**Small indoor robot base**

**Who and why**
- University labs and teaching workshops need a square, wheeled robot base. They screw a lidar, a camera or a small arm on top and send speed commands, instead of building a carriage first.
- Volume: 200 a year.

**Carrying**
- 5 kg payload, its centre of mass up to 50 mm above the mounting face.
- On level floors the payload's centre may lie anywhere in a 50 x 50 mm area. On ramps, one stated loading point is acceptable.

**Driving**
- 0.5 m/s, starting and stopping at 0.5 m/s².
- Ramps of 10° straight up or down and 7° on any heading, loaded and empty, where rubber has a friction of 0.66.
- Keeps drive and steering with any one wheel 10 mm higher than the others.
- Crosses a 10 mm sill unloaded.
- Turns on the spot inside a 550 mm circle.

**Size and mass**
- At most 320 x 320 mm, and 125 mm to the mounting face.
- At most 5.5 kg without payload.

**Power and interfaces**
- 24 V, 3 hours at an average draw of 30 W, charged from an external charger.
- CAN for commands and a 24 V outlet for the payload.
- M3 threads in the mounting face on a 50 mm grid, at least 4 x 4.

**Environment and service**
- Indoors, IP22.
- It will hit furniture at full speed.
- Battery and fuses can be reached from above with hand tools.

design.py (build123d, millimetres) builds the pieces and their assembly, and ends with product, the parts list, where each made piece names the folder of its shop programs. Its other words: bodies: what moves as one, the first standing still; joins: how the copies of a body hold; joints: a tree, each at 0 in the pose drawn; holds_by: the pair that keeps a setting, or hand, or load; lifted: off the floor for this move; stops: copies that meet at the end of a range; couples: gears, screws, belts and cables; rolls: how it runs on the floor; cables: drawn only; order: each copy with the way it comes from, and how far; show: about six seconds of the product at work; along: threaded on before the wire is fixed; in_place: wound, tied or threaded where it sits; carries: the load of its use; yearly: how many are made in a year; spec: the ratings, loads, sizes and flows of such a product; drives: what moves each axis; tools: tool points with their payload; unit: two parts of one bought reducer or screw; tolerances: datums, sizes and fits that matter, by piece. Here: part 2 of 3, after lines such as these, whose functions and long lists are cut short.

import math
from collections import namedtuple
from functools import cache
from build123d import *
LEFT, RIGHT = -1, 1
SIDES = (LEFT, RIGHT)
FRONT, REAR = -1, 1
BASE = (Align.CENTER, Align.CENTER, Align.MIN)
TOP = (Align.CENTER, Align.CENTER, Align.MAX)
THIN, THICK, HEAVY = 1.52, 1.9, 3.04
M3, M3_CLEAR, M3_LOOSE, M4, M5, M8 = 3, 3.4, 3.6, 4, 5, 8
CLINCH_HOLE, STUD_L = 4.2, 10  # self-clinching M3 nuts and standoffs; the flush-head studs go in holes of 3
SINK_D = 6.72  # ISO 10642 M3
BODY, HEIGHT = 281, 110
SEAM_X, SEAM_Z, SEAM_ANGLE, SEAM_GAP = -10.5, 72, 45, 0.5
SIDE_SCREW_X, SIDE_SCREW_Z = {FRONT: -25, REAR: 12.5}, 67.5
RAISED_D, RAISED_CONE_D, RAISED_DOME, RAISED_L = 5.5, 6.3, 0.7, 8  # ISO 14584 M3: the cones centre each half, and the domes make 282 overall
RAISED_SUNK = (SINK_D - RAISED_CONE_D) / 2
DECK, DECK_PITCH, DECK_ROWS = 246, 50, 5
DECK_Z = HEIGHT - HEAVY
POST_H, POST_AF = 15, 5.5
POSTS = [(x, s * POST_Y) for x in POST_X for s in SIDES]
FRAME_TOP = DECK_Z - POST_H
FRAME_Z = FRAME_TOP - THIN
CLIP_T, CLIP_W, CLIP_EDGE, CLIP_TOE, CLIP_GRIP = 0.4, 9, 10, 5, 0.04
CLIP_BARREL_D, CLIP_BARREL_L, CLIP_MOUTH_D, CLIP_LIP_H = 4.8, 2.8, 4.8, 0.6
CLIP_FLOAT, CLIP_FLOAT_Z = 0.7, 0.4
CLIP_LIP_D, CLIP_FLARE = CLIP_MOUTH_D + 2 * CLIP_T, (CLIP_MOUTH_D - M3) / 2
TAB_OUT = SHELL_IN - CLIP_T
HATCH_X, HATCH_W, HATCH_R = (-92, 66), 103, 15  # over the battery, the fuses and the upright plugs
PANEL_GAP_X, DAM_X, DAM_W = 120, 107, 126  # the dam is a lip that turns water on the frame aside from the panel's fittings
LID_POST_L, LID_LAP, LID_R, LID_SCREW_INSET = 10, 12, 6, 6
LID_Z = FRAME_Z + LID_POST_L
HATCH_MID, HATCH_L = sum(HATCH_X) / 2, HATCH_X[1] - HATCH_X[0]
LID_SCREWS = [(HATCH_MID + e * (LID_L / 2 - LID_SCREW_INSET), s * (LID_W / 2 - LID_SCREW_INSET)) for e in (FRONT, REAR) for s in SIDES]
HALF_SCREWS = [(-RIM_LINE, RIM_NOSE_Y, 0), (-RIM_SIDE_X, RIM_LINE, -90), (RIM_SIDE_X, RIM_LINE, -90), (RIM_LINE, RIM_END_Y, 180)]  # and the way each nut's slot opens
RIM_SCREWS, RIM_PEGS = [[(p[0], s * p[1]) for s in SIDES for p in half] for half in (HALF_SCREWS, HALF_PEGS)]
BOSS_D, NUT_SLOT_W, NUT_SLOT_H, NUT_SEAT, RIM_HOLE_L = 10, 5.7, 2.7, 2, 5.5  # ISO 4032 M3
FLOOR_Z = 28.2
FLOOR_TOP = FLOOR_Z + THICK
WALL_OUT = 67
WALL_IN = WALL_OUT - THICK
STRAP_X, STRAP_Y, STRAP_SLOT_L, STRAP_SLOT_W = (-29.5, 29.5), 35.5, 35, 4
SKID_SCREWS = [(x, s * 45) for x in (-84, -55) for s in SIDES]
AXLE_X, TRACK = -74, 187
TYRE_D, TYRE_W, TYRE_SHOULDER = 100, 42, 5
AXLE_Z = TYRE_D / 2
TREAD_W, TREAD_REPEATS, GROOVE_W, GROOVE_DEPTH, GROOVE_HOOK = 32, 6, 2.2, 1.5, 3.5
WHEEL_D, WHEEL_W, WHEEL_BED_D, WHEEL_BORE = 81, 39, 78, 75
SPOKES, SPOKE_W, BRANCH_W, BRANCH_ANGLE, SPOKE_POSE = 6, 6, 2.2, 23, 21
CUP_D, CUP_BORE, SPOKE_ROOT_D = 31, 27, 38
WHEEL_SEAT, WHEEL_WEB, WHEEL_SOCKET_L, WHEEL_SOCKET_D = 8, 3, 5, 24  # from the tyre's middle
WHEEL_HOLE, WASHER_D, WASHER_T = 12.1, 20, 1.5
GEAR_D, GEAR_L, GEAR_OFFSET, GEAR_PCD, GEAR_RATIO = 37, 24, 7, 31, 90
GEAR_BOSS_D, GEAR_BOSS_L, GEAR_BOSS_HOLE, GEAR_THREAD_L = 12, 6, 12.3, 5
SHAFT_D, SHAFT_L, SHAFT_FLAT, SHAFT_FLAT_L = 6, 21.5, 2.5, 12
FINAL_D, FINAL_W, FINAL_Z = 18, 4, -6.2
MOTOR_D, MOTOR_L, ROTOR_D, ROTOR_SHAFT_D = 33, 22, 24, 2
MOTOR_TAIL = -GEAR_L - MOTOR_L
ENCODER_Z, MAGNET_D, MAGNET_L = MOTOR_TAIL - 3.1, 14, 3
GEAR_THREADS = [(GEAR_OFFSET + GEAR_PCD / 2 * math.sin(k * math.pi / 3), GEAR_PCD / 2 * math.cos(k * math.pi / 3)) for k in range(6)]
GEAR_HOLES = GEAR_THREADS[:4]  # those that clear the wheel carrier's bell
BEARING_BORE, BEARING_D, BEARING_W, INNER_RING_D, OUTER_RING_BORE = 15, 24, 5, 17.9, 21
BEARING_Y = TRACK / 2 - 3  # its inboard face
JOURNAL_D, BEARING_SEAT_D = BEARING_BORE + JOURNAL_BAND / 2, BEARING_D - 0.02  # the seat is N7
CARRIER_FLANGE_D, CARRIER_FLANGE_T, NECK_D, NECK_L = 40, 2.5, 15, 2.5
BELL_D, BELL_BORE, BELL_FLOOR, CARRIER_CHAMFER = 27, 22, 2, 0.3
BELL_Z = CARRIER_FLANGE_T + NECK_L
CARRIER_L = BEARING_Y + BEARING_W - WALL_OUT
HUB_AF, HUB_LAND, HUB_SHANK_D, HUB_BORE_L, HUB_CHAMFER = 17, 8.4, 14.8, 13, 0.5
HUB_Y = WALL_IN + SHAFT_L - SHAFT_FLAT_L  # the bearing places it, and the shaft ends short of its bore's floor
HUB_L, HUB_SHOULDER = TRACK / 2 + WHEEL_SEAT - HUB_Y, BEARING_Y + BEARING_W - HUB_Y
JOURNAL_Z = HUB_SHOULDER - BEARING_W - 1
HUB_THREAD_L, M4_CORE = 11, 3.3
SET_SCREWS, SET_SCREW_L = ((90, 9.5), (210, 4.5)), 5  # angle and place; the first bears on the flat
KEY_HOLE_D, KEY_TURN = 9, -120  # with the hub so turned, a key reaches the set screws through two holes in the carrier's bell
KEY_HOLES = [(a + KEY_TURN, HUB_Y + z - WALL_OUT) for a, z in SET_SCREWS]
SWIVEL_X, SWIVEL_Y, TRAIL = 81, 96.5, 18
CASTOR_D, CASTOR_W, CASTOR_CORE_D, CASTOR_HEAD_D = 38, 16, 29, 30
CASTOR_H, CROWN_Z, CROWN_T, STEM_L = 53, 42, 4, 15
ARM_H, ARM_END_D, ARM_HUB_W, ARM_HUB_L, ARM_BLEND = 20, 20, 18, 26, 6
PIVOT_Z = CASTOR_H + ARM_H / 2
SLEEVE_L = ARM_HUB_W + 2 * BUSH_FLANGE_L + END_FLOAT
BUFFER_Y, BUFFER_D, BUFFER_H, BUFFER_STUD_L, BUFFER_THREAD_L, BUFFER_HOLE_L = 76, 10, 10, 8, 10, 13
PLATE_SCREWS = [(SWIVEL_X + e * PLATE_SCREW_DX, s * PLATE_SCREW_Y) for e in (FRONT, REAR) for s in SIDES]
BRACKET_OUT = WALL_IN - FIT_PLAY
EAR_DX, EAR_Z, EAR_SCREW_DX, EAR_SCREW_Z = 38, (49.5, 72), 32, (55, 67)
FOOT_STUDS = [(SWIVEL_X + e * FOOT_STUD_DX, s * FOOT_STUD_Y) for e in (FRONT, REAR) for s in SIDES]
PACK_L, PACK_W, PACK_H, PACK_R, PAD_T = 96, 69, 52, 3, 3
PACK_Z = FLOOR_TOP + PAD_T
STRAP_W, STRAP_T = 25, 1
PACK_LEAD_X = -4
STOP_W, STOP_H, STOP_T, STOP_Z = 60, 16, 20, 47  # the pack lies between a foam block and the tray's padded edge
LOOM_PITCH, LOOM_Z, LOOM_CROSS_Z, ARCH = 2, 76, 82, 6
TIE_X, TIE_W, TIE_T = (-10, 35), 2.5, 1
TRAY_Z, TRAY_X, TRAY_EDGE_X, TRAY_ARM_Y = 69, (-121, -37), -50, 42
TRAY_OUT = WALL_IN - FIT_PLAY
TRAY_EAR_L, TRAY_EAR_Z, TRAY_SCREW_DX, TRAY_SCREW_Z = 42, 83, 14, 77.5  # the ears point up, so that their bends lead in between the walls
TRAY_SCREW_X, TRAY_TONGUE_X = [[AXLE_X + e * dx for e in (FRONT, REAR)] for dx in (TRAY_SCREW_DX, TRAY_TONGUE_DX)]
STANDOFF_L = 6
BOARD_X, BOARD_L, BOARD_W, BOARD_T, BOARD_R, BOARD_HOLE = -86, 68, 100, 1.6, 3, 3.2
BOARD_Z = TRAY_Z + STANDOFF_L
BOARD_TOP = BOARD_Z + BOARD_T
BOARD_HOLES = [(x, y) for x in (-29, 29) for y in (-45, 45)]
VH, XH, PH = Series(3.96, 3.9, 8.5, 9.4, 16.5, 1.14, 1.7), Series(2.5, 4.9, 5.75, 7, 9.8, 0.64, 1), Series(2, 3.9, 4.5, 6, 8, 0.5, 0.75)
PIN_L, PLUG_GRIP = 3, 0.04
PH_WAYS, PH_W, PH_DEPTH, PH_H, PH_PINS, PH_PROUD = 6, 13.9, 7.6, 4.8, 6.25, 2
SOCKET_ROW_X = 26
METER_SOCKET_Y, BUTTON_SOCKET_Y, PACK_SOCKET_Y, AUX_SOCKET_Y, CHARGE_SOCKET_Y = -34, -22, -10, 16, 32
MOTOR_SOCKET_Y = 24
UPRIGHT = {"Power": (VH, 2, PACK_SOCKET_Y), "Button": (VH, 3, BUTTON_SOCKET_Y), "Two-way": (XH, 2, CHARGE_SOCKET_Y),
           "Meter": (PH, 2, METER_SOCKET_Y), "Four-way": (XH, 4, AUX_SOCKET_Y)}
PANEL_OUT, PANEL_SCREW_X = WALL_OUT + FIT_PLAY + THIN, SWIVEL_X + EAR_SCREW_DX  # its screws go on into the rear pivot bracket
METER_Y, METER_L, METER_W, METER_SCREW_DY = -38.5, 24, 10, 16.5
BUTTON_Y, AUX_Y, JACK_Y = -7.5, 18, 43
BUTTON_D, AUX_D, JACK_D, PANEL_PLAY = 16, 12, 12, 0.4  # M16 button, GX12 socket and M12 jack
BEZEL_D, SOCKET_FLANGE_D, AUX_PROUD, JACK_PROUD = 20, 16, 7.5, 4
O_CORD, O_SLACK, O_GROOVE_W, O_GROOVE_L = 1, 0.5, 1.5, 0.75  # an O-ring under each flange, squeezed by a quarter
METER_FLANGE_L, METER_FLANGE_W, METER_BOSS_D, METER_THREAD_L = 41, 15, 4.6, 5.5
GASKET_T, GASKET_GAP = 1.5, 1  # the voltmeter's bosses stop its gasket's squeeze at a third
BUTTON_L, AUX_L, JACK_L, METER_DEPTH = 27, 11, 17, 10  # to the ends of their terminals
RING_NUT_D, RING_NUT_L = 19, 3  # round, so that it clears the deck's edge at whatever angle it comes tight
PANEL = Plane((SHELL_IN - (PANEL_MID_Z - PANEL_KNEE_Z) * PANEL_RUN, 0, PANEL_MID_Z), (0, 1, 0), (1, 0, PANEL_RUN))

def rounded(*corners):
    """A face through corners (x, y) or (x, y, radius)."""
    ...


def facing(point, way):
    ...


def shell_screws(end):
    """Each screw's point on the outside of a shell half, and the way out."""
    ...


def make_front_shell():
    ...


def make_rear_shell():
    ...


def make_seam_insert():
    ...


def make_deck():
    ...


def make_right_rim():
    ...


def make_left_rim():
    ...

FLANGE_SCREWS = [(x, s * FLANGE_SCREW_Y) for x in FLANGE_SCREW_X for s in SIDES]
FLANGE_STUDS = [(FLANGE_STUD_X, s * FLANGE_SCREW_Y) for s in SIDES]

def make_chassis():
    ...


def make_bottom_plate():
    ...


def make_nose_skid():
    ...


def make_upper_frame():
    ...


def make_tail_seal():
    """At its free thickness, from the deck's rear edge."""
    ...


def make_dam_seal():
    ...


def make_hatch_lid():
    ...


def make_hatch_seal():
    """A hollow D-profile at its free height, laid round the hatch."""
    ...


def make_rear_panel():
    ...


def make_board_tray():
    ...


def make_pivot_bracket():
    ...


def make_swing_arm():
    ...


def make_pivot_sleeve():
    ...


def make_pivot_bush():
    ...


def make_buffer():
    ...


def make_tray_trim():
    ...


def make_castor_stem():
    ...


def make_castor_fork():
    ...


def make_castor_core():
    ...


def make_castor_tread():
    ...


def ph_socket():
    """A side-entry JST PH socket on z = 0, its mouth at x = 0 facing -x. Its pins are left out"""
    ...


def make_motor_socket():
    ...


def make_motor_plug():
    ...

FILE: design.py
def make_gearhead():
    """The stages ahead of the final wheel lie undrawn in the rear room"""
    with BuildPart() as case:
        with Locations((GEAR_OFFSET, 0)):
            Cylinder(GEAR_D / 2, GEAR_L, align=TOP)
        chamfer(case.edges().filter_by(GeomType.CIRCLE), 0.5)
        Cylinder(GEAR_BOSS_D / 2 - 0.02, GEAR_BOSS_L, align=BASE)
        with Locations((GEAR_OFFSET, 0, FINAL_Z + 0.05)):
            Cylinder(GEAR_D / 2 - 1.5, FINAL_W + 0.1, align=TOP, mode=Mode.SUBTRACT)
        with Locations((GEAR_OFFSET, 0, 1.5 - GEAR_L)):
            Cylinder(GEAR_D / 2 - 1.5, 10, align=BASE, mode=Mode.SUBTRACT)
        with Locations((GEAR_OFFSET, 0, FINAL_Z - 1)):
            Cylinder(2.5, GEAR_L, align=TOP, mode=Mode.SUBTRACT)
        with Locations((0, 0, GEAR_BOSS_L)):
            Hole(SHAFT_D / 2 + 0.01, GEAR_BOSS_L + 14)
        with Locations(*GEAR_THREADS):
            Hole(M3 / 2, GEAR_THREAD_L)
    return case.part


def make_output_shaft():
    with BuildPart() as shaft:
        with Locations((0, 0, SHAFT_L)):
            Cylinder(SHAFT_D / 2 - 0.01, SHAFT_L + 12.5, align=TOP)
        chamfer(shaft.edges().sort_by(Axis.Z)[-1], 0.4)
        with Locations((0, SHAFT_FLAT, SHAFT_L)):
            Box(SHAFT_D, SHAFT_D, SHAFT_FLAT_L, align=(Align.CENTER, Align.MIN, Align.MAX), mode=Mode.SUBTRACT)
        with Locations((0, 0, FINAL_Z)):
            Cylinder(FINAL_D / 2, FINAL_W, align=TOP)  # final wheel
    return shaft.part


def make_motor_stator():
    with BuildPart() as can:
        with Locations((0, 0, -GEAR_L)):
            Cylinder(MOTOR_D / 2, MOTOR_L, align=TOP)
        fillet(can.edges().sort_by(Axis.Z)[0], 1)
        with Locations((0, 0, MOTOR_TAIL + 3)):
            Cylinder(ROTOR_D / 2 + 0.4, MOTOR_L - 5, align=BASE, mode=Mode.SUBTRACT)
        Hole(ROTOR_SHAFT_D / 2 + 0.02, -MOTOR_TAIL)
    return can.part


def make_motor_rotor():
    """Encoder magnet, commutator, armature and pinion on one shaft."""
    shaft, magnet, tip = ROTOR_SHAFT_D / 2, ENCODER_Z - 1, FINAL_Z - FINAL_W - 0.1
    steps = [(MAGNET_D / 2, magnet - MAGNET_L), (shaft, magnet), (3.5, MOTOR_TAIL + 3.1), (ROTOR_D / 2, MOTOR_TAIL + 7), (2.5, -GEAR_L - 5),
             (shaft, -GEAR_L - 2.1), (2, -GEAR_L + 2), (0, tip)]
    with BuildPart() as rotor:
        for (r, z), (_, top) in zip(steps, steps[1:]):
            with Locations((0, 0, z)):
                Cylinder(r, top - z, align=BASE)
    return rotor.part


ENCODER_SOCKET = Location((-MOTOR_D / 2, 0, ENCODER_Z), (180, 0, 0))


def make_encoder_board():
    with BuildPart() as board:
        with BuildSketch(Plane.XY.offset(ENCODER_Z)):
            Circle(MOTOR_D / 2 - 0.5)
            Rectangle(MOTOR_D / 2, PH_W + 2, align=(Align.MAX, Align.CENTER))
            Circle(3, mode=Mode.SUBTRACT)
        extrude(amount=BOARD_T)
        with Locations((0, -12, MOTOR_TAIL), (0, 12, MOTOR_TAIL)):
            Box(4, 2, MOTOR_TAIL - ENCODER_Z, align=TOP)  # brush terminals
        with Locations((0, 0, ENCODER_Z)), PolarLocations(MAGNET_D / 2 + 1.5, 2, -45, 180):
            Box(1.5, 4, 4, align=TOP)  # Hall sensors
        add(ENCODER_SOCKET * ph_socket())
    return board.part


def make_wheel_carrier():
    pilot, c, floor, seat = GEAR_BOSS_D / 2, CARRIER_CHAMFER, BELL_Z + BELL_FLOOR, CARRIER_L - BEARING_W
    with BuildPart() as carrier:
        with BuildSketch():
            with Locations((GEAR_OFFSET, 0)):
                Circle(CARRIER_FLANGE_D / 2)
            with Locations(*GEAR_HOLES):
                Circle(M3_CLEAR / 2, mode=Mode.SUBTRACT)
        extrude(amount=CARRIER_FLANGE_T)
        Cylinder(NECK_D / 2, BELL_Z, align=BASE)
        with Locations((0, 0, BELL_Z)):
            Cylinder(BELL_D / 2, CARRIER_L - BELL_Z, align=BASE)
        chamfer(carrier.edges().sort_by(Axis.Z)[-1], c)
        # pilot, room for the hub, and bearing seat
        with BuildSketch(Plane.XZ):
            add(rounded((0, 0), (pilot + c, 0), (pilot, c), (pilot, floor), (BELL_BORE / 2, floor), (BELL_BORE / 2, seat), (BEARING_SEAT_D / 2, seat),
                        (BEARING_SEAT_D / 2, CARRIER_L - c), (BEARING_SEAT_D / 2 + c, CARRIER_L), (0, CARRIER_L)))
        revolve(axis=Axis.Z, mode=Mode.SUBTRACT)
        with Locations(*[Rot(Z=a) * facing((0, 0, z), (1, 0, 0)) for a, z in KEY_HOLES]):
            Cylinder(KEY_HOLE_D / 2, BELL_D, align=BASE, mode=Mode.SUBTRACT)
    return carrier.part


def make_bearing_inner_ring():
    return make_ring(BEARING_BORE, INNER_RING_D, BEARING_W)


def make_bearing_outer_ring():
    """With its balls and seals as one recessed band"""
    with BuildPart() as ring:
        add(make_ring(OUTER_RING_BORE, BEARING_D, BEARING_W))
        with Locations((0, 0, 0.3)):
            add(make_ring(INNER_RING_D + 0.1, OUTER_RING_BORE, BEARING_W - 0.6))
    return ring.part


def make_wheel_hub():
    top, corner = HUB_L, HUB_AF / math.sqrt(3)
    flat, c, shank_r = HUB_LAND, HUB_CHAMFER, HUB_SHANK_D / 2
    lead = corner + 0.2 - flat
    with BuildPart() as hub:
        with BuildSketch(Plane.XZ):
            add(rounded((SHAFT_D / 2 + c, 0), (shank_r - c, 0), (shank_r, c), (shank_r, JOURNAL_Z), (JOURNAL_D / 2, JOURNAL_Z + c), (JOURNAL_D / 2, HUB_SHOULDER),
                        (flat, HUB_SHOULDER), (flat + lead, HUB_SHOULDER + lead), (flat + lead, top - lead), (flat, top),
                        (M4 / 2, top), (M4 / 2, top - HUB_THREAD_L), (M4_CORE / 2, top - HUB_THREAD_L),
                        (M4_CORE / 2, HUB_BORE_L), (SHAFT_D / 2, HUB_BORE_L), (SHAFT_D / 2, c)))
        revolve(axis=Axis.Z)
        with BuildSketch():
            RegularPolygon(corner, 6)
        extrude(amount=top, mode=Mode.INTERSECT)
        with Locations(*[Rot(Z=a) * facing((0, 0, z), (1, 0, 0)) for a, z in SET_SCREWS]):
            Cylinder(M4 / 2, HUB_AF, align=BASE, mode=Mode.SUBTRACT)
    return hub.part


def make_wheel():
    face, web, hole = WHEEL_W / 2, WHEEL_SEAT + WHEEL_WEB, WHEEL_HOLE / 2
    bed = [(WHEEL_BORE / 2, face), (WHEEL_D / 2, face), (WHEEL_D / 2, face - 1.5), (WHEEL_BED_D / 2, face - 1.5)]
    with BuildSketch() as windows:
        Circle(WHEEL_BORE / 2 - 0.5)
        Circle(SPOKE_ROOT_D / 2, mode=Mode.SUBTRACT)
        root = Vector(SPOKE_ROOT_D / 2 - 1, SPOKE_W / 4)
        branch = Vector(WHEEL_BORE / 2, 0).rotate(Axis.Z, BRANCH_ANGLE) - root
        with PolarLocations(0, SPOKES):
            Rectangle(WHEEL_D / 2, SPOKE_W, align=(Align.MIN, Align.CENTER), mode=Mode.SUBTRACT)
            with Locations(Location(root, math.degrees(math.atan2(branch.Y, branch.X)))):
                Rectangle(WHEEL_D / 3, BRANCH_W, align=(Align.MIN, Align.CENTER), mode=Mode.SUBTRACT)
    with BuildPart() as wheel:
        with BuildSketch(Plane.XZ):
            add(rounded(*bed, *[(r, -z) for r, z in bed[::-1]]))
            add(rounded((hole, WHEEL_SEAT - WHEEL_SOCKET_L), (WHEEL_SOCKET_D / 2, WHEEL_SEAT - WHEEL_SOCKET_L), (WHEEL_SOCKET_D / 2, WHEEL_SEAT), (CUP_D / 2, WHEEL_SEAT),
                        (WHEEL_BORE / 2, web + 1), (WHEEL_BORE / 2, face), (CUP_D / 2, face - 1), (CUP_D / 2, face), (CUP_BORE / 2, face), (CUP_BORE / 2, web), (hole, web)))
        revolve(axis=Axis.Z)
        extrude([Face(f.outer_wire().offset_2d(-1.5).offset_2d(1.5)) for f in windows.faces()], WHEEL_W, dir=(0, 0, 1), mode=Mode.SUBTRACT)
        with BuildSketch(Plane.XY.offset(WHEEL_SEAT)):
            RegularPolygon(HUB_AF / 2 + 0.05, 6, major_radius=False)
        extrude(amount=-WHEEL_SOCKET_L, mode=Mode.SUBTRACT)
    return wheel.part


def make_tyre():
    r, side, bead = TYRE_D / 2, TYRE_W / 2, WHEEL_W / 2 - 1.5
    half = [(WHEEL_BED_D / 2, bead), (WHEEL_D / 2, bead), (WHEEL_D / 2, side, 1), (r, side, TYRE_SHOULDER)]
    repeat = math.pi * TYRE_D / TREAD_REPEATS
    with BuildPart() as tyre:
        revolve(Plane.XZ * rounded(*half, *[(p[0], -p[1], *p[2:]) for p in half[::-1]]), Axis.Z)
        # herringbone: three grooves leave each shoulder square, turn, and end on the long groove from the other
        grooves = []
        for k in range(3):
            run = (TREAD_W + repeat / 2 - k * repeat / 3) / 2
            for s in SIDES:
                middle = k * repeat / 3 + run / 2 + (s + 1) * repeat / 4
                hook, edge = GROOVE_HOOK - run / 2, s * TREAD_W / 2
                line = Wire.make_polygon([(hook, edge), (hook, edge - s * GROOVE_HOOK), (run / 2 - 0.3, edge - s * (run - 0.3))], close=False)
                slot = Face(line.offset_2d(GROOVE_W / 2))
                cutter = Solid.extrude(Plane.YZ.offset(r - 5) * slot, (6, 0, 0))
                grooves += [Rot(Z=math.degrees(middle / r) + n * 360 / TREAD_REPEATS) * cutter for n in range(TREAD_REPEATS)]
        add(grooves, mode=Mode.SUBTRACT)
        with BuildSketch(Plane.XZ):
            with Locations((r - GROOVE_DEPTH, 0)):
                Rectangle(6, TREAD_W + 5, align=(Align.MAX, Align.CENTER))
        revolve(axis=Axis.Z)
    return tyre.part


# ---------------------------------------------------------------- electrics

def make_battery():
    with BuildPart() as pack:
        Box(PACK_L, PACK_W, PACK_H, align=BASE)
        fillet(pack.edges(), PACK_R)
    return pack.part


def pad_outline():
    with BuildSketch() as outline:
        RectangleRounded(PACK_L - 2, 2 * STRAP_Y - STRAP_SLOT_W - 2, 4)
    return outline.sketch


def make_battery_pad():
    with BuildPart() as pad:
        extrude(pad_outline(), PAD_T)
    return pad.part


def make_battery_stop():
    with BuildPart() as stop:
        with BuildSketch():
            RectangleRounded(STOP_H, STOP_W, 3)
        extrude(amount=STOP_T)
    return stop.part


def make_cable_tie():
    """About the bundle's height on the wall's inner face, z through the wall."""
    deep, high = 2 * LOOM_PITCH, 3 * LOOM_PITCH
    with BuildPart() as tie:
        with BuildSketch(Plane.YZ):
            with Locations((0, (THICK - deep) / 2)):
                RectangleRounded(high + 2 * TIE_T, THICK + deep + 2 * TIE_T, 0.5 + TIE_T)
                RectangleRounded(high, THICK + deep, 0.5, mode=Mode.SUBTRACT)
        extrude(amount=TIE_W / 2, both=True)
        with Locations((0, 0, -deep)):
            Box(4.5, 4.5, 3.5, align=TOP)  # head
    return tie.part


def make_strap():
    low, top = FLOOR_Z, PACK_Z + PACK_H
    with BuildPart() as strap:
        with BuildSketch(Plane.YZ):
            for out, mode in ((STRAP_T, Mode.ADD), (0, Mode.SUBTRACT)):
                y = PACK_W / 2 + out
                add(rounded((-y, low - out, 1 + out), (y, low - out, 1 + out), (y, top + out, PACK_R + out), (-y, top + out, PACK_R + out)), mode=mode)
        extrude(amount=STRAP_W / 2, both=True)
    return strap.part


def make_control_board():
    with BuildPart() as board:
        with BuildSketch():
            RectangleRounded(BOARD_L, BOARD_W, BOARD_R)
            with Locations(*BOARD_HOLES):
                Circle(BOARD_HOLE / 2, mode=Mode.SUBTRACT)
            for series, ways, y in UPRIGHT.values():
                with Locations((SOCKET_ROW_X, y)), GridLocations(0, series.pitch, 1, ways):
                    Circle(series.hole / 2, mode=Mode.SUBTRACT)
        extrude(amount=BOARD_T)
    return board.part


def make_socket(series, ways):
    """An upright JST socket, its pins along y."""
    long, wide, high = (ways - 1) * series.pitch + series.ends, series.wide, series.high
    with BuildPart() as socket:
        Box(wide, long, high, align=BASE)
        with Locations((0, 0, 2)):
            Box(wide - 1.4, long - 1.4, high, align=BASE, mode=Mode.SUBTRACT)
            with Locations((wide / 2, 0, 1)):
                Box(1.6, 2, high, align=BASE, mode=Mode.SUBTRACT)  # keyway
        with GridLocations(0, series.pitch, 1, ways):
            Box(series.pin, series.pin, PIN_L, align=TOP)
    return socket.part


def make_plug(series, ways):
    long, wide, high, mated = (ways - 1) * series.pitch + series.ends, series.wide, series.high, series.mated
    with BuildPart() as plug:
        with Locations((0, 0, 2)):
            Box(wide - 1.4, long - 1.4 + PLUG_GRIP, high - 2, align=BASE)
        chamfer(plug.faces().sort_by(Axis.Z)[0].edges(), 0.3)
        with Locations((0, 0, high)):
            Box(wide - 1.4, long, mated - high, align=BASE)
        with Locations((wide / 2 - 0.7, 0, 3.5)):
            Box(1.2, 1.7, high - 3.5, align=BASE)  # key
    return plug.part


BUTTON_LUGS, JACK_LUGS, METER_LUGS = [(-3, 0), (3, 0)], [(-2.5, 0), (2.5, 0)], [(-2, 0), (2, 0)]
AUX_LUGS = [(-2.7, 1), (-1.3, -2.3), (1.3, -2.3), (2.7, 1)]


def flange_seat(thread_d, flange_d):
    """The underside of a fitting's flange with its O-ring groove, in (r, z) from the thread outward."""
    r = thread_d / 2
    return [(r, O_GROOVE_L), (r + O_GROOVE_W, O_GROOVE_L), (r + O_GROOVE_W, 0), (flange_d / 2, 0)]


def make_o_ring(thread_d):
    with BuildPart() as ring:
        Torus((thread_d + O_SLACK + O_CORD) / 2, O_CORD / 2)
    return ring.part

def make_power_button():
    with BuildPart() as button:
        revolve(Plane.XZ * rounded((0, 5 - BUTTON_L), (7, 5 - BUTTON_L), (7, -12), (BUTTON_D / 2, -12), *flange_seat(BUTTON_D, BEZEL_D), (BEZEL_D / 2, 1.2), (8.6, 1.8),
                                   (6.6, 1.8), (6.6, 1), (5.8, 1), (5.8, 1.8, 0.4), (0, 1.8)), Axis.Z)
        with Locations(*[(x, y, -BUTTON_L) for x, y in BUTTON_LUGS]):
            Box(0.6, 2.8, 5, align=BASE)
    return button.part


def make_button_nut():
    with BuildPart() as nut:
        Cylinder(RING_NUT_D / 2, RING_NUT_L, align=BASE)
        Hole(BUTTON_D / 2)
        with Locations((0, 0, RING_NUT_L)):
            Box(RING_NUT_D, 2, 1, align=TOP, mode=Mode.SUBTRACT)  # slots for its key
    return nut.part


def make_aux_socket():
    """Its contacts are live, so they are female and lie deep in the insulator"""
    face = AUX_PROUD - 0.5
    with BuildPart() as socket:
        revolve(Plane.XZ * rounded((0, 4 - AUX_L), (AUX_D / 2, 4 - AUX_L), *flange_seat(AUX_D, SOCKET_FLANGE_D), (SOCKET_FLANGE_D / 2, 2, 0.5), (AUX_D / 2, 2),
                                   (AUX_D / 2, AUX_PROUD, 0.4), (4.9, AUX_PROUD), (4.9, 1), (4.1, 1), (4.1, face, 0.3), (0, face)), Axis.Z)
        with Locations(*AUX_LUGS):
            Cylinder(0.8, AUX_L, align=TOP)
        with Locations(*[(x, y, face) for x, y in AUX_LUGS]):
            Hole(0.55, 6)
        with Locations((0, 3.9, 1)):
            Box(1.4, 1.6, 6, align=BASE, mode=Mode.SUBTRACT)  # keyway
    return socket.part


def make_charge_jack():
    with BuildPart() as jack:
        revolve(Plane.XZ * rounded((0, 5 - JACK_L), (JACK_D / 2, 5 - JACK_L), *flange_seat(JACK_D, SOCKET_FLANGE_D), (SOCKET_FLANGE_D / 2, 1.5, 0.5), (JACK_D / 2, 1.5),
                                   (JACK_D / 2, JACK_PROUD, 0.8), (2.9, JACK_PROUD), (2.9, JACK_PROUD - 10), (1, JACK_PROUD - 10), (1, JACK_PROUD - 2, 0.6), (0, JACK_PROUD - 2)), Axis.Z)
        with Locations(*[(x, y, -JACK_L) for x, y in JACK_LUGS]):
            Box(0.6, 2.8, 5, align=BASE)
    return jack.part


def make_voltmeter():
    with BuildPart() as meter:
        Box(METER_L, METER_W, THIN + GASKET_GAP, align=TOP)
        with BuildSketch(Plane.XY.offset(-THIN - GASKET_GAP)):
            RectangleRounded(METER_FLANGE_L, METER_FLANGE_W, 2)
        extrude(amount=-5.5)
        with Locations(*[(s * METER_SCREW_DY, 0, -THIN) for s in SIDES]):
            Cylinder(METER_BOSS_D / 2, GASKET_GAP, align=TOP)
            Cylinder(1, METER_THREAD_L, align=TOP, mode=Mode.SUBTRACT)
        with Locations(*[(x, y, -METER_DEPTH) for x, y in METER_LUGS]):
            Cylinder(0.6, 3, align=BASE)
    return meter.part


def make_meter_gasket():
    with BuildPart() as gasket:
        with BuildSketch():
            RectangleRounded(METER_FLANGE_L, METER_FLANGE_W, 2)
            Rectangle(METER_L, METER_W, mode=Mode.SUBTRACT)
            with GridLocations(2 * METER_SCREW_DY, 0, 2, 1):
                Circle(METER_BOSS_D / 2, mode=Mode.SUBTRACT)
        extrude(amount=GASKET_T)
    return gasket.part


# ---------------------------------------------------------------- fasteners

def hex_socket(top, af, depth):
    with BuildPart() as key:
        with BuildSketch(Plane.XY.offset(top)):
            RegularPolygon(af / 2, 6, major_radius=False)
        extrude(amount=-depth)
    return key.part


def shank(d, length):
    return [(d / 2, 0.12 * d - length), (0.38 * d, -length), (0, -length)]


def make_button_screw(d, length):
    head, high, af = 1.9 * d, 0.55 * d, {3: 2, 4: 2.5, 5: 3}[d]
    with BuildPart() as screw:
        with BuildSketch(Plane.XZ):
            with BuildLine():
                Polyline((head / 2, 0.15 * high), (head / 2, 0), (d / 2, 0), *shank(d, length), (0, high), (0.43 * d, high))
                RadiusArc((0.43 * d, high), (head / 2, 0.15 * high), d)
            make_face()
        revolve(axis=Axis.Z)
        add(hex_socket(high, af, 0.65 * high), mode=Mode.SUBTRACT)
    return screw.part


def make_meter_screw():
    with BuildPart() as screw:
        revolve(Plane.XZ * rounded((0, 2), (1.9, 2, 0.2), (1.9, 0), (1, 0), *shank(2, 6)), Axis.Z)
        add(hex_socket(2, 1.5, 1.1), mode=Mode.SUBTRACT)
    return screw.part


def make_shell_screw():
    """Its hexalobular socket is drawn as a hexagon"""
    head, cone = RAISED_D / 2, RAISED_CONE_D / 2
    with BuildPart() as screw:
        with BuildSketch(Plane.XZ):
            with BuildLine():
                Polyline((head, 0), (head, head - cone), (M3 / 2, M3 / 2 - cone), *shank(M3, RAISED_L), (0, RAISED_DOME))
                TangentArc((0, RAISED_DOME), (head, 0), tangent=(1, 0))
            make_face()
        revolve(axis=Axis.Z)
        add(hex_socket(RAISED_DOME, 2, 1.5), mode=Mode.SUBTRACT)
    return screw.part


def make_deck_screw():
    with BuildPart() as screw:
        revolve(Plane.XZ * rounded((0, 0), (SINK_D / 2, 0), (M3 / 2, (M3 - SINK_D) / 2), *shank(M3, 8)), Axis.Z)
        add(hex_socket(0, 2, 1.3), mode=Mode.SUBTRACT)
    return screw.part


def make_set_screw():
    with BuildPart() as screw:
        revolve(Plane.XZ * rounded((0, 0), (M4 / 2, 0), *shank(M4, SET_SCREW_L)), Axis.Z)
        add(hex_socket(0, 2, 2), mode=Mode.SUBTRACT)
    return screw.part


def make_ring(bore, outside, length, align=BASE):
    with BuildPart() as ring:
        Cylinder(outside / 2, length, align=align)
        Hole(bore / 2)
    return ring.part


def make_hex_nut(d, af, length):
    with BuildPart() as nut:
        with BuildSketch():
            RegularPolygon(af / 2, 6, major_radius=False)
            Circle(d / 2, mode=Mode.SUBTRACT)
        extrude(amount=length)
    return nut.part


def make_locknut():
    with BuildPart() as nut:
        add(make_hex_nut(M3, 5.5, 2.4))
        add(make_ring(M3, 5.2, 4))
    return nut.part


def make_stud():
    with BuildPart() as stud:
        Cylinder(M3 / 2, STUD_L, align=BASE)
        chamfer(stud.edges().sort_by(Axis.Z)[-1], 0.36)
    return stud.part


def make_side_nut():
    """A U-nut about its thread on the tab's outer face, its fold toward +x."""
    fold, lip = CLIP_EDGE + CLIP_FLOAT + THIN / 2, CLIP_LIP_D / 2
    with BuildPart() as nut:
        # the lip round the outer leaf's hole: a ramp toward the toe, and square toward the fold
        with BuildSketch(Plane.XZ):
            add(rounded((-lip, CLIP_T), (-lip, 0), (lip, -CLIP_LIP_H), (lip, CLIP_T)))
        extrude(amount=lip, both=True)
        Cylinder(lip, 2 * THIN, mode=Mode.INTERSECT)
        with BuildSketch(Plane.XZ):
            for wall, mode in ((CLIP_T, Mode.ADD), (-CLIP_GRIP / 2, Mode.SUBTRACT)):
                r = THIN / 2 + wall
                add(rounded((-CLIP_TOE, -THIN - wall), (fold + wall, -THIN - wall, r), (fold + wall, wall, r), (-CLIP_TOE, wall)), mode=mode)
        extrude(amount=CLIP_W / 2, both=True)
        Cylinder(CLIP_MOUTH_D / 2, THIN, mode=Mode.SUBTRACT)
        with Locations((0, 0, -THIN - CLIP_T)):
            Cylinder(CLIP_BARREL_D / 2, CLIP_BARREL_L, align=TOP)
        with Locations((0, 0, CLIP_GRIP / 2 - THIN)):
            CounterSinkHole(M3 / 2, CLIP_MOUTH_D / 2, counter_sink_angle=90)
    return nut.part


def make_clinch_nut():
    with BuildPart() as nut:
        Cylinder(6.3 / 2, 1.5, align=BASE)
        Cylinder(CLINCH_HOLE / 2, 0.9, align=TOP)
        Hole(M3 / 2)
    return nut.part


# ---------------------------------------------------------------- places

UP, DOWN = (0, 0, 1), (0, 0, -1)
DRIVE = {s: Location((AXLE_X, s * WALL_IN, AXLE_Z), (-90 * s, 0, 0)) for s in SIDES}  # the gearhead's face
MOTOR = {s: DRIVE[s] * Pos(GEAR_OFFSET, 0) for s in SIDES}
AXLE = {s: DRIVE[s] * Rot(Z=KEY_TURN + s * (SPOKE_POSE - 180 / SPOKES)) * Pos(Z=-WALL_IN) for s in SIDES}  # turned as the wheel is; z is |y|
SWIVEL = {s: Pos(SWIVEL_X, s * SWIVEL_Y) for s in SIDES}
CASTOR_AXLE = {s: SWIVEL[s] * Location((TRAIL, 0, CASTOR_D / 2), (90, 0, 0)) for s in SIDES}
BRACKET = {e: Location((SWIVEL_X, 0, 0), (0, 0, 90 - 90 * e)) for e in (FRONT, REAR)}
MOTOR_SOCKET = {s: Pos(BOARD_X - BOARD_L / 2, s * MOTOR_SOCKET_Y, BOARD_TOP) for s in SIDES}
SHELL_SCREWS = [facing(*screw) for end in (FRONT, REAR) for screw in shell_screws(end)]
INWARD = Rot(X=180)
END_NUTS = {end: [facing(*screw) * Pos(Z=-HEAVY - THIN) * INWARD for screw in shell_screws(end)[:2]] for end in (FRONT, REAR)}
SIDE_NUTS = [Plane((SIDE_SCREW_X[end], s * TAB_OUT, SIDE_SCREW_Z), (end, 0, 0), (0, s, 0)).location for end in (FRONT, REAR) for s in SIDES]
RIM_NUTS = [Location((x, s * y, FRAME_TOP + NUT_SEAT), s * turn) for s in SIDES for x, y, turn in HALF_SCREWS]


def on_pivot(end, distance):
    return facing((SWIVEL_X + end * distance, 0, PIVOT_Z), (end, 0, 0))


def on_panel(y):
    return PANEL.location * Pos(y, 0)


def on_board(y):
    return Pos(BOARD_X + SOCKET_ROW_X, y, BOARD_TOP)


def on_wall(x, y, z, side):
    return facing((x, side * y, z), (0, side, 0))


if __name__ == "__main__":
    screw_6, screw_8, clinch_nut = make_button_screw(M3, 6), make_button_screw(M3, 8), make_clinch_nut()
    seam_insert, pivot_bracket, bush, buffer = make_seam_insert(), make_pivot_bracket(), make_pivot_bush(), make_buffer()
    stem, fork, core, tread = make_castor_stem(), make_castor_fork(), make_castor_core(), make_castor_tread()
    gearhead, output_shaft, stator, rotor, encoder = make_gearhead(), make_output_shaft(), make_motor_stator(), make_motor_rotor(), make_encoder_board()
    hub, wheel, tyre, set_screw, wheel_screw = make_wheel_hub(), make_wheel(), make_tyre(), make_set_screw(), make_button_screw(M4, 12)
    wheel_washer, pivot_bolt, stud, locknut, shell_screw = make_ring(4.3, WASHER_D, WASHER_T), make_button_screw(M5, 10), make_stud(), make_locknut(), make_shell_screw()
    standoff, lid_post, rim_nut, post = make_ring(M3, CLINCH_HOLE, STANDOFF_L), make_ring(M3, CLINCH_HOLE, LID_POST_L), make_hex_nut(M3, 5.5, 2.4), make_hex_nut(M3, POST_AF, POST_H)
    strap, deck_screw, meter_screw, socket_nut = make_strap(), make_deck_screw(), make_meter_screw(), make_hex_nut(AUX_D, 14, 2.5)
    motor_socket, motor_plug, cable_tie = make_motor_socket(), make_motor_plug(), make_cable_tie()
    carrier, inner_ring, outer_ring, side_nut, socket_seal = make_wheel_carrier(), make_bearing_inner_ring(), make_bearing_outer_ring(), make_side_nut(), make_o_ring(AUX_D)
    wheel_web, bracket_back = TRACK / 2 + WHEEL_SEAT + WHEEL_WEB, SLEEVE_L / 2 + THICK

    assembly = Compound(children=[
        Location() * make_chassis(),  # Chassis-1
        *[facing((x, y, FRAME_Z - THICK), DOWN) * clinch_nut for x, y in FLANGE_SCREWS],  # Flange nut
        *[Pos(x, y, FRAME_Z - THICK) * stud for x, y in FLANGE_STUDS],  # Flange stud
        *[Pos(x, y, FLOOR_Z) * stud for x, y in FOOT_STUDS],  # Foot stud
        *[Pos(x, y, FLOOR_TOP) * clinch_nut for x, y in SKID_SCREWS],  # Skid nut
        *[DRIVE[s] * gearhead for s in SIDES],  # Gearhead
        *[MOTOR[s] * stator for s in SIDES],  # Motor stator
        *[MOTOR[s] * rotor for s in SIDES],  # Motor rotor
        *[MOTOR[s] * encoder for s in SIDES],  # Encoder board
        *[AXLE[s] * Pos(Z=WALL_IN) * output_shaft for s in SIDES],  # Output shaft
        *[DRIVE[s] * Pos(Z=THICK) * carrier for s in SIDES],  # Wheel carrier
        *[DRIVE[s] * Pos(x, y, THICK + CARRIER_FLANGE_T) * screw_8 for s in SIDES for x, y in GEAR_HOLES],  # Motor screw
        *[AXLE[s] * Pos(Z=BEARING_Y) * outer_ring for s in SIDES],  # Bearing outer ring
        *[AXLE[s] * Pos(Z=BEARING_Y) * inner_ring for s in SIDES],  # Bearing inner ring
        *[AXLE[s] * Pos(Z=HUB_Y) * hub for s in SIDES],  # Wheel hub
        *[AXLE[s] * Rot(Z=a) * facing((seat + SET_SCREW_L, 0, HUB_Y + z), (1, 0, 0)) * set_screw for s in SIDES for (a, z), seat in zip(SET_SCREWS, (SHAFT_FLAT, SHAFT_D / 2 - 0.01))],  # Set screw
        *[AXLE[s] * Pos(Z=TRACK / 2) * wheel for s in SIDES],  # Wheel
        *[AXLE[s] * Pos(Z=TRACK / 2) * tyre for s in SIDES],  # Tyre
        *[AXLE[s] * Pos(Z=wheel_web) * wheel_washer for s in SIDES],  # Wheel washer
        *[AXLE[s] * Pos(Z=wheel_web + WASHER_T) * wheel_screw for s in SIDES],  # Wheel screw
        Pos(SWIVEL_X, 0, PIVOT_Z) * make_swing_arm(),  # Swing arm-1
        *[on_pivot(e, ARM_HUB_W / 2) * bush for e in (FRONT, REAR)],  # Pivot bush
        on_pivot(REAR, -SLEEVE_L / 2) * make_pivot_sleeve(),  # Pivot sleeve-1
        *[BRACKET[e] * pivot_bracket for e in (FRONT, REAR)],  # Pivot bracket
        *[on_wall(SWIVEL_X + e * EAR_SCREW_DX, BRACKET_OUT - THICK, z, s) * INWARD * clinch_nut for e in (FRONT, REAR) for s in SIDES for z in EAR_SCREW_Z],  # Ear nut
        *[on_wall(SWIVEL_X - EAR_SCREW_DX, WALL_OUT, z, s) * screw_6 for s in SIDES for z in EAR_SCREW_Z],  # Ear screw
        *[Pos(x, y, FLOOR_TOP + THICK) * locknut for x, y in FOOT_STUDS],  # Foot locknut
        *[Pos(x, y, FLOOR_TOP + THICK) * clinch_nut for x, y in PLATE_SCREWS],  # Bracket nut
        Pos(SWIVEL_X, 0, FLOOR_Z - THIN) * make_bottom_plate(),  # Bottom plate-1
        *[facing((x, y, FLOOR_Z - THIN), DOWN) * screw_8 for x, y in PLATE_SCREWS],  # Plate screw
        Location() * make_nose_skid(),  # Nose skid-1
        *[facing((x, y, FLOOR_Z - HEAVY), DOWN) * screw_8 for x, y in SKID_SCREWS],  # Skid screw
        *[on_pivot(e, bracket_back) * pivot_bolt for e in (FRONT, REAR)],  # Pivot bolt
        *[Pos(SWIVEL_X, s * BUFFER_Y, CASTOR_H + ARM_H) * buffer for s in SIDES],  # Buffer
        *[SWIVEL[s] * stem for s in SIDES],  # Castor stem
        *[SWIVEL[s] * fork for s in SIDES],  # Castor fork
        *[CASTOR_AXLE[s] * core for s in SIDES],  # Castor core
        *[CASTOR_AXLE[s] * tread for s in SIDES],  # Castor tread
        Location() * make_board_tray(),  # Board tray-1
        Location((TRAY_EDGE_X, 0, TRAY_Z + THIN / 2), (0, 90, 0)) * make_tray_trim(),  # Tray trim-1
        *[on_wall(x, TRAY_OUT - THIN, TRAY_SCREW_Z, s) * INWARD * clinch_nut for s in SIDES for x in TRAY_SCREW_X],  # Tray nut
        *[on_wall(x, WALL_OUT, TRAY_SCREW_Z, s) * screw_6 for s in SIDES for x in TRAY_SCREW_X],  # Tray screw
        *[Pos(BOARD_X + x, y, TRAY_Z) * standoff for x, y in BOARD_HOLES],  # Standoff
        Pos(BOARD_X, 0, BOARD_Z) * make_control_board(),  # Control board-1
        *[Pos(BOARD_X + x, y, BOARD_TOP) * screw_6 for x, y in BOARD_HOLES],  # Board screw
        *[MOTOR_SOCKET[s] * motor_socket for s in SIDES],  # Motor socket
        *[place * motor_plug for s in SIDES for place in (MOTOR_SOCKET[s], MOTOR[s] * ENCODER_SOCKET)],  # Motor plug
        on_board(PACK_SOCKET_Y) * make_socket(*UPRIGHT["Power"][:2]),  # Power socket-1
        on_board(PACK_SOCKET_Y) * make_plug(*UPRIGHT["Power"][:2]),  # Power plug-1
        on_board(BUTTON_SOCKET_Y) * make_socket(*UPRIGHT["Button"][:2]),  # Button socket-1
        on_board(BUTTON_SOCKET_Y) * make_plug(*UPRIGHT["Button"][:2]),  # Button plug-1
        on_board(CHARGE_SOCKET_Y) * make_socket(*UPRIGHT["Two-way"][:2]),  # Two-way socket-1
        on_board(CHARGE_SOCKET_Y) * make_plug(*UPRIGHT["Two-way"][:2]),  # Two-way plug-1
        on_board(METER_SOCKET_Y) * make_socket(*UPRIGHT["Meter"][:2]),  # Meter socket-1
        on_board(METER_SOCKET_Y) * make_plug(*UPRIGHT["Meter"][:2]),  # Meter plug-1
        on_board(AUX_SOCKET_Y) * make_socket(*UPRIGHT["Four-way"][:2]),  # Four-way socket-1
        on_board(AUX_SOCKET_Y) * make_plug(*UPRIGHT["Four-way"][:2]),  # Four-way plug-1
        Pos(0, 0, FLOOR_TOP) * make_battery_pad(),  # Battery pad-1
        Location((SWIVEL_X - bracket_back, 0, STOP_Z), (0, -90, 0)) * make_battery_stop(),  # Battery stop-1
        Pos(0, 0, PACK_Z) * make_battery(),  # Battery-1
        *[Pos(x, 0, 0) * strap for x in STRAP_X],  # Battery strap
        Location() * make_rear_panel(),  # Rear panel-1
        *[place * clinch_nut for place in END_NUTS[REAR]],  # Panel nut
        *[on_wall(PANEL_SCREW_X, PANEL_OUT, z, s) * screw_8 for s in SIDES for z in EAR_SCREW_Z],  # Panel screw
        on_panel(BUTTON_Y) * make_power_button(),  # Power button-1
        on_panel(BUTTON_Y) * Pos(Z=-THIN) * INWARD * make_button_nut(),  # Button nut-1
        on_panel(AUX_Y) * make_aux_socket(),  # CAN socket-1
        on_panel(JACK_Y) * make_charge_jack(),  # Charge jack-1
        *[on_panel(y) * Pos(Z=-THIN) * INWARD * socket_nut for y in (AUX_Y, JACK_Y)],  # Socket nut
        on_panel(BUTTON_Y) * Pos(Z=O_GROOVE_L / 2) * make_o_ring(BUTTON_D),  # Bezel seal-1
        *[on_panel(y) * Pos(Z=O_GROOVE_L / 2) * socket_seal for y in (AUX_Y, JACK_Y)],  # Flange seal
        on_panel(METER_Y) * make_voltmeter(),  # Voltmeter-1
        on_panel(METER_Y) * Pos(Z=-THIN - GASKET_GAP) * make_meter_gasket(),  # Meter gasket-1
        *[on_panel(METER_Y + s * METER_SCREW_DY) * meter_screw for s in SIDES],  # Meter screw
        *[Location((x, s * WALL_IN, LOOM_Z), (-90 * s, 0, 0)) * cable_tie for s in SIDES for x in TIE_X],  # Cable tie
        Location() * make_upper_frame(),  # Upper frame-1
        *[place * clinch_nut for place in END_NUTS[FRONT]],  # Tab nut
        *[place * side_nut for place in SIDE_NUTS],  # Side nut
        *[Pos(x, y, FRAME_TOP) * screw_6 for x, y in FLANGE_SCREWS],  # Frame screw
        *[Pos(x, y, FRAME_TOP) * locknut for x, y in FLANGE_STUDS],  # Frame locknut
        *[Pos(x, y, FRAME_Z) * lid_post for x, y in LID_SCREWS],  # Lid post
        Pos(HATCH_MID, 0, FRAME_TOP) * make_hatch_seal(),  # Hatch seal-1
        Pos(0, 0, LID_Z) * make_hatch_lid(),  # Hatch lid-1
        *[Pos(x, y, LID_Z + THIN) * screw_6 for x, y in LID_SCREWS],  # Lid screw
        Location() * make_left_rim(),  # Left rim-1
        Location() * make_right_rim(),  # Right rim-1
        *[place * rim_nut for place in RIM_NUTS],  # Rim nut
        *[facing((x, y, FRAME_Z), DOWN) * screw_6 for x, y in RIM_SCREWS],  # Rim screw
        *[Pos(x, y, FRAME_TOP) * post for x, y in POSTS],  # Deck post
        *[facing((x, y, FRAME_Z), DOWN) * screw_6 for x, y in POSTS],  # Post screw
        *[Location((SEAM_X, s * TAB_OUT, SEAM_Z), (-90 * s, 0, s * SEAM_ANGLE)) * seam_insert for s in SIDES],  # Seam insert
        Location() * make_front_shell(),  # Front shell-1
        Location() * make_rear_shell(),  # Rear shell-1
        *[place * Pos(Z=-RAISED_SUNK) * shell_screw for place in SHELL_SCREWS],  # Shell screw
        Pos(0, 0, DECK_Z) * make_deck(),  # Deck-1
        Pos(DECK / 2, 0, DECK_Z) * make_tail_seal(),  # Tail seal-1
        Pos(DAM_X - THIN / 2, 0, DECK_Z) * make_dam_seal(),  # Dam seal-1
        *[Pos(x, y, HEIGHT) * deck_screw for x, y in POSTS],  # Deck screw
    ])


# ---------------------------------------------------------------- the product

def copies(name, *numbers):
    """copies("Pin", 3) is Pin-1 to Pin-3; copies("Pin", 2, 3) is Pin-2 to Pin-3."""
    first, last = (1, *numbers)[-2:]
    return [f"{name}-{n}" for n in range(first, last + 1)]


def put(what, way=None, travel=20):
    what = [what] if isinstance(what, str) else what
    return {"put": what, "from": list(way), "travel": travel} if way else {"put": what}


def made(folder, material, finish, **more):
    return {"folder": folder, "material": material, "finish": finish, **more}


def bought(name, material, finish, grams, *threads, **more):
    return {"bought": name, "material": material, "finish": finish, "grams": grams, **({"threads": list(threads)} if threads else {}), **more}


def thread(male, d, pitch, start, end, x=0, y=0):
    return {"male": male, "d": d, "pitch": pitch, "from": [x, y, start], "to": [x, y, end]}


def point(place, x=0, y=0, z=0):
    return [round(v, 2) for v in (place * Pos(x, y, z)).position]


def wire(d, colour, *points):
    return {"d": d, "finish": f"{colour} plastic", "through": [["frame", list(p), list(way)] for p, way in points]}


def pins(plug):
    """Where the wires leave an upright plug."""
    series, ways, y = UPRIGHT[plug]
    return [(BOARD_X + SOCKET_ROW_X, y + (k - (ways - 1) / 2) * series.pitch, BOARD_TOP + series.mated) for k in range(ways)]


AHEAD, ASTERN, OUT, IN = (-1, 0, 0), (1, 0, 0), tuple(PANEL.z_dir), tuple(-PANEL.z_dir)


def panel_leads(y, lugs, depth, ends, d, colours, seats):
    """From a fitting over the pivot brackets, along the wall and up into the hatch; seats: each wire's column and row in the bundle."""
    side, leads = math.copysign(1, y), []
    outward, inward = (0, side, 0), (0, -side, 0)
    for k, (lug, (x, pin_y, z), colour, seat) in enumerate(zip(lugs, ends, colours, seats)):
        spread = (k - (len(lugs) - 1) / 2) * (d + 0.6)
        column, row = [n * LOOM_PITCH for n in seat]
        route = [(point(on_panel(y), *lug, -depth), IN), *[((SWIVEL_X + e * SLEEVE_L / 2, y + spread, LOOM_CROSS_Z), AHEAD) for e in (REAR, FRONT)]]
        if abs(y) < PACK_W / 2:  # behind the pack to the wall
            run = PACK_L / 2 + ARCH + side * spread
            route += [((run, y + 2 * side * ARCH, LOOM_CROSS_Z), outward), ((run, side * (WALL_IN - 3 * ARCH), LOOM_CROSS_Z - 2 + row), outward)]
        route += [((tie, side * (WALL_IN - 1.5 * LOOM_PITCH + column), LOOM_Z + row), AHEAD) for tie in TIE_X[::-1]]
        rise = side * (HATCH_W / 2 - ARCH + column)
        r = min(ARCH, abs(rise - pin_y) / 2)
        knee = BOARD_TOP + VH.mated - LOOM_PITCH + column
        high = knee + r
        route += [((x + 2 * ARCH, rise, LOOM_CROSS_Z + row), AHEAD), ((x + 3 + row, rise, knee), UP), ((x + 1 + row / 2, rise - side * r, high), inward)]
        if abs(rise - pin_y) > 2 * ARCH + d:
            route.append(((x + row / 2, pin_y + side * r, high), inward))
        leads.append(wire(d, colour, *route, ((x, pin_y, z), DOWN)))
    return leads


def pack_leads():
    leads = []
    for (x, y, z), colour in zip(pins("Power"), ("red", "black")):
        top, high = PACK_Z + PACK_H, z + ARCH
        leads.append(wire(2, colour, ((PACK_LEAD_X, y - 4, top), UP), ((PACK_LEAD_X - high + top, y - 4, high), AHEAD), ((x + ARCH, y, high), AHEAD), ((x, y, z), DOWN)))
    return leads


def motor_leads(side):
    leads = []
    for k, colour in enumerate(("red", "black", "yellow", "green", "blue", "white")):
        across = ((PH_WAYS - 1) / 2 - k) * PH.pitch
        start, end = [point(socket, -PH_PROUD, across, PH_H / 2) for socket in (MOTOR_SOCKET[side], MOTOR[side] * ENCODER_SOCKET)]
        loop = start[0] - ARCH
        leads.append(wire(1.3, colour, (start, AHEAD), ((loop, start[1], start[2] - ARCH), DOWN), ((loop, start[1], end[2] + 2 * ARCH), DOWN),
                          ((loop + 2 * ARCH, start[1], end[2]), ASTERN), (end, ASTERN)))
    return leads


GEARMOTOR = "brushed DC motor 24 V 11 W with 90:1 gearbox and 990-line Hall encoder"
CASTOR = "swivel castor 38 x 16, polyurethane, ball race, M8 x 15 stem"
WHEEL_BEARING = "sealed ball bearing 6802-2RS C3, 15 x 24 x 5"
DRIVE_WHEEL = "model-car wheel 100 x 42, 17 mm hexagon, with bonded tyre"
SHEET, BLACK, STEEL, NYLON = "aluminium 5052-H32", "black paint", "stainless steel", "white plastic"
NAMED = ((1, LEFT, "left"), (2, RIGHT, "right"))
SEALED = {"button": ("Power button-1", "Bezel seal-1"), "socket": ("CAN socket-1", "Flange seal-1"), "jack": ("Charge jack-1", "Flange seal-2")}
BOARD_SOCKETS = [*copies("Motor socket", 2), *[f"{kind} socket-1" for kind in UPRIGHT]]


def drive_steps(n, s):
    unit = [f"{name}-{n}" for name in ("Gearhead", "Motor stator", "Motor rotor", "Encoder board", "Output shaft")]
    return [{"put": unit, "path": [[0, -s * (SHAFT_L + 0.4), 0], [0, 0, 70]]}, *hub_steps(n, s)]


def hub_steps(n, s):
    """The bearing is pressed onto the hub by its inner ring, and into the carrier by its outer one. The set screws come tight last."""
    ways = [tuple(Vector(point(AXLE[s] * Rot(Z=a), 100)) - Vector(point(AXLE[s]))) for a, _ in SET_SCREWS]
    return [{"group": f"hub {n}", "steps": [put(f"Wheel hub-{n}"), put([f"Bearing inner ring-{n}", f"Bearing outer ring-{n}"], (0, -s, 0), 25)]},
            {"group": f"carrier {n}", "steps": [put(f"Wheel carrier-{n}"), put(f"@hub {n}", (0, s, 0), 25)]},
            put(f"@carrier {n}", (0, s, 0), 30), put(copies("Motor screw", 4 * n - 3, 4 * n), (0, s, 0), 35),
            *[put(f"Set screw-{2 * n - 1 + k}", [v / 100 for v in way], 14) for k, way in enumerate(ways)]]


def wheel_steps(n, s):
    """A wheel slides square off its hexagon, drops out of the frame's window toward the nose, and passes the side tab."""
    return [{"put": [f"Wheel-{n}", f"Tyre-{n}"], "path": [[0, s * (WHEEL_SOCKET_L + 0.25), 0], [-15, 0, -13], [0, s * 70, 0]]},
            put(f"Wheel washer-{n}", (0, s, 0)), put(f"Wheel screw-{n}", (0, s, 0), 25)]


def bracket_group(n):
    return {"group": f"bracket {n}", "steps": [put(f"Pivot bracket-{n}"), put(copies("Bracket nut", 2 * n - 1, 2 * n), UP, 10),
                                               put(copies("Ear nut", 4 * n - 3, 4 * n - 2), (0, RIGHT, 0), 10), put(copies("Ear nut", 4 * n - 1, 4 * n), (0, LEFT, 0), 10)]}


def rim_group(n, s, side):
    nuts = [put(f"Rim nut-{4 * n - 3 + k}", [round(v) for v in Vector(1, 0).rotate(Axis.Z, s * turn)], 10) for k, (_, _, turn) in enumerate(HALF_SCREWS)]
    return {"group": f"{side} rim", "steps": [put(f"{side.title()} rim-1"), *nuts]}


def each_side(name, per_side, toward, travel=10):
    return [put(copies(name, per_side * (n - 1) + 1, per_side * n), (0, toward * s, 0), travel) for n, s, _ in NAMED]


product = {
    "name": "Differential-drive robot base",
    "yearly": 200,
    "pieces": {
        "Front shell": made("front_shell", "stainless steel 304", "brushed stainless steel"),
        "Rear shell": made("rear_shell", "stainless steel 304", "brushed stainless steel"),
        "Seam insert": made("seam_insert", "ABS", "#2a2a2a plastic"),
        "Deck": made("deck", "aluminium 6061-T6", "black anodised"),
        "Left rim": made("left_rim", "resin", "#1f74e8 paint"),
        "Right rim": made("right_rim", "resin", "#1f74e8 paint"),
        "Chassis": made("chassis", SHEET, BLACK),
        "Upper frame": made("upper_frame", SHEET, BLACK),
        "Rear panel": made("rear_panel", SHEET, BLACK),
        "Hatch lid": made("hatch_lid", SHEET, "aluminium"),
        "Board tray": made("board_tray", SHEET, "aluminium"),

        "Bottom plate": made("bottom_plate", SHEET, "aluminium"),
        "Nose skid": made("nose_skid", "stainless steel 304", "brushed stainless steel"),
        "Pivot bracket": made("pivot_bracket", SHEET, BLACK),
        "Swing arm": made("swing_arm", "aluminium 6061-T6", "black anodised"),
        "Pivot sleeve": made("pivot_sleeve", "stainless steel 303", STEEL),
        "Wheel hub": made("wheel_hub", "free-cutting steel 11SMnPb30", "zinc steel"),
        "Wheel carrier": made("wheel_carrier", "aluminium 6061-T6", "black anodised"),
        "Battery pad": made("battery_pad", "foam", "dark grey foam"),
        "Battery stop": made("battery_stop", "foam", "dark grey foam"),
        "Meter gasket": made("meter_gasket", "foam", "black foam"),
        "Control board": made("control_board", "FR4", "green plastic"),
        "Gearhead": bought(GEARMOTOR, "steel", "zinc steel", 80, *[thread(False, M3, 0.5, 0, -GEAR_THREAD_L, x, y) for x, y in GEAR_THREADS]),
        "Output shaft": bought(GEARMOTOR, "steel", "steel", 14),
        "Motor stator": bought(GEARMOTOR, "steel", "zinc steel", 52),
        "Motor rotor": bought(GEARMOTOR, "steel", "copper", 28),
        "Encoder board": bought(GEARMOTOR, "FR4", "green plastic", 4),
        **{f"Bearing {ring} ring": {"bought": WHEEL_BEARING, "material": "bearing steel 100Cr6", "finish": "steel"} for ring in ("inner", "outer")},
        "Wheel": bought(DRIVE_WHEEL, "PA6", "#77797c plastic", 32),
        "Tyre": bought(DRIVE_WHEEL, "rubber", "black rubber", 58),
        "Castor stem": bought(CASTOR, "steel", "zinc steel", 24, thread(True, M8, 1.25, CASTOR_H, CASTOR_H + STEM_L)),
        "Castor fork": bought(CASTOR, "steel", "zinc steel", 26),
        "Castor core": bought(CASTOR, "PP", "#3c3c3e plastic", 8),
        "Castor tread": bought(CASTOR, "TPU", "#b8621b plastic", 8),
        "Pivot bush": bought("flanged bush ISO 2795 8 x 12 x 8, sintered bronze", "phosphor bronze", "bronze", 4.5),
        "Buffer": bought("rubber buffer 10 x 10 with M4 x 8 stud", "rubber", "black rubber", 2, thread(True, M4, 0.7, 0, -BUFFER_STUD_L)),
        "Hatch seal": bought("self-adhesive hollow D-profile 9 x 10, EPDM, 530 long", "rubber EPDM", "black rubber", 18),
        "Tail seal": bought("self-adhesive closed-cell EPDM sponge strip 3 x 3, 142 long", "foam", "black foam", 0.2),
        "Dam seal": bought("self-adhesive closed-cell EPDM sponge strip 6 x 3, 130 long", "foam", "black foam", 0.4),
        "Bezel seal": {"bought": f"ORING {BUTTON_D + O_SLACK}x{O_CORD}"},
        "Flange seal": {"bought": f"ORING {AUX_D + O_SLACK}x{O_CORD}"},
        "Side nut": bought("clip-on U-nut M3 for 1.5 mm sheet, with locating lip and flared barrel", "spring steel", "zinc steel", 1.2,
                           thread(False, M3, 0.5, -THIN - CLIP_FLARE, -THIN - CLIP_T - CLIP_BARREL_L)),
        "Tray trim": bought("clip-on edge trim for 1.5 mm sheet, 70 long", "PVC", "black plastic", 1.5),
        "Cable tie": bought("cable tie 2.5 x 100", "PA6", "black plastic", 0.2, flexible=True),
        "Battery": bought("lithium-ion battery pack 24 V 5 Ah, 7S2P, with protection board and thermistor", "PVC", "#2458a8 plastic", 680),
        "Battery strap": bought("hook-and-loop strap 25 x 300", "fabric", "black fabric", 5, flexible=True),
        "Motor socket": bought("JST PH 6-way side-entry header, 2 A", "PA6", NYLON, 0.5),
        "Motor plug": bought("JST PH 6-way plug, 2 A", "PA6", NYLON, 0.4),
        "Power socket": bought("JST VH 2-way header, 10 A", "PA6", NYLON, 0.7),
        "Power plug": bought("JST VH 2-way plug, 10 A", "PA6", NYLON, 0.8),
        "Button socket": bought("JST VH 3-way header, 10 A", "PA6", NYLON, 1),
        "Button plug": bought("JST VH 3-way plug, 10 A", "PA6", NYLON, 1),
        "Meter socket": bought("JST PH 2-way header, 2 A", "PA6", NYLON, 0.2),
        "Meter plug": bought("JST PH 2-way plug, 2 A", "PA6", NYLON, 0.2),
        "Two-way socket": bought("JST XH 2-way header, 3 A", "PA6", NYLON, 0.3),
        "Two-way plug": bought("JST XH 2-way plug, 3 A", "PA6", NYLON, 0.3),
        "Four-way socket": bought("JST XH 4-way header, 3 A", "PA6", NYLON, 0.5),
        "Four-way plug": bought("JST XH 4-way plug, 3 A", "PA6", NYLON, 0.5),
        "Power button": bought("sealed latching push switch 16 mm, 36 V 10 A, IP67", "stainless steel 304", STEEL, 13, thread(True, BUTTON_D, 1, 0, -12)),
        "Button nut": bought("slotted round panel nut M16 x 1", "brass", "chrome", 2, thread(False, BUTTON_D, 1, 0, RING_NUT_L)),
        "CAN socket": bought("potted GX12 4-pole panel socket with gold-plated female contacts, 5 A, IP67", "zinc", "chrome", 6, thread(True, AUX_D, 1, 0, 4 - AUX_L)),
        "Charge jack": bought("sealed DC panel jack 5.5 x 2.1, M12, 30 V 5 A, IP67", "brass", "chrome", 6, thread(True, JACK_D, 1, 0, 5 - JACK_L)),
        "Socket nut": bought("panel nut M12 x 1", "brass", "chrome", 1.2, thread(False, AUX_D, 1, 0, 2.5)),
        "Voltmeter": bought("potted two-wire LED voltmeter 4.5 to 30 V", "ABS", "#3a1414 plastic", 5, *[thread(False, 2, 0.4, -THIN, -THIN - METER_THREAD_L, s * METER_SCREW_DY) for s in SIDES]),
        "Deck post": bought("hexagon spacer M3 x 15, tapped through", "brass", "brass", 2.4, thread(False, M3, 0.5, 0, POST_H)),
        "Wheel washer": bought("repair washer 4.3 x 20 x 1.5", "stainless steel 304", STEEL, 3.5),
        **{f"{name} screw": {"bought": "ISO7380 M3x6", "finish": STEEL} for name in ("Ear", "Tray", "Board", "Frame", "Lid", "Rim", "Post")},
        **{f"{name} nut": {"bought": "CLINCH M3"} for name in ("Flange", "Skid", "Ear", "Bracket", "Tray", "Panel", "Tab")},
        **{f"{name} screw": {"bought": "ISO7380 M3x8", "finish": STEEL} for name in ("Motor", "Plate", "Skid", "Panel")},
        **{f"{name} stud": {"bought": f"STUD M3x{STUD_L}"} for name in ("Flange", "Foot")},
        **{f"{name} locknut": {"bought": "ISO10511 M3"} for name in ("Frame", "Foot")},
        "Shell screw": bought("raised countersunk screw ISO 14584 M3 x 8", "stainless steel 304", STEEL, 0.5, thread(True, M3, 0.5, (M3 - RAISED_CONE_D) / 2, -RAISED_L)),
        "Wheel screw": {"bought": "ISO7380 M4x12", "finish": STEEL},
        "Deck screw": {"bought": "ISO10642 M3x8", "finish": STEEL},
        "Meter screw": {"bought": "ISO4762 M2x6", "finish": STEEL},
        "Set screw": {"bought": "ISO4026 M4x5"},
        "Pivot bolt": {"bought": "ISO7380 M5x10"},
        "Standoff": {"bought": f"STANDOFF M3x{STANDOFF_L}"},
        "Lid post": {"bought": f"STANDOFF M3x{LID_POST_L}"},
        "Rim nut": {"bought": "ISO4032 M3"},
    },
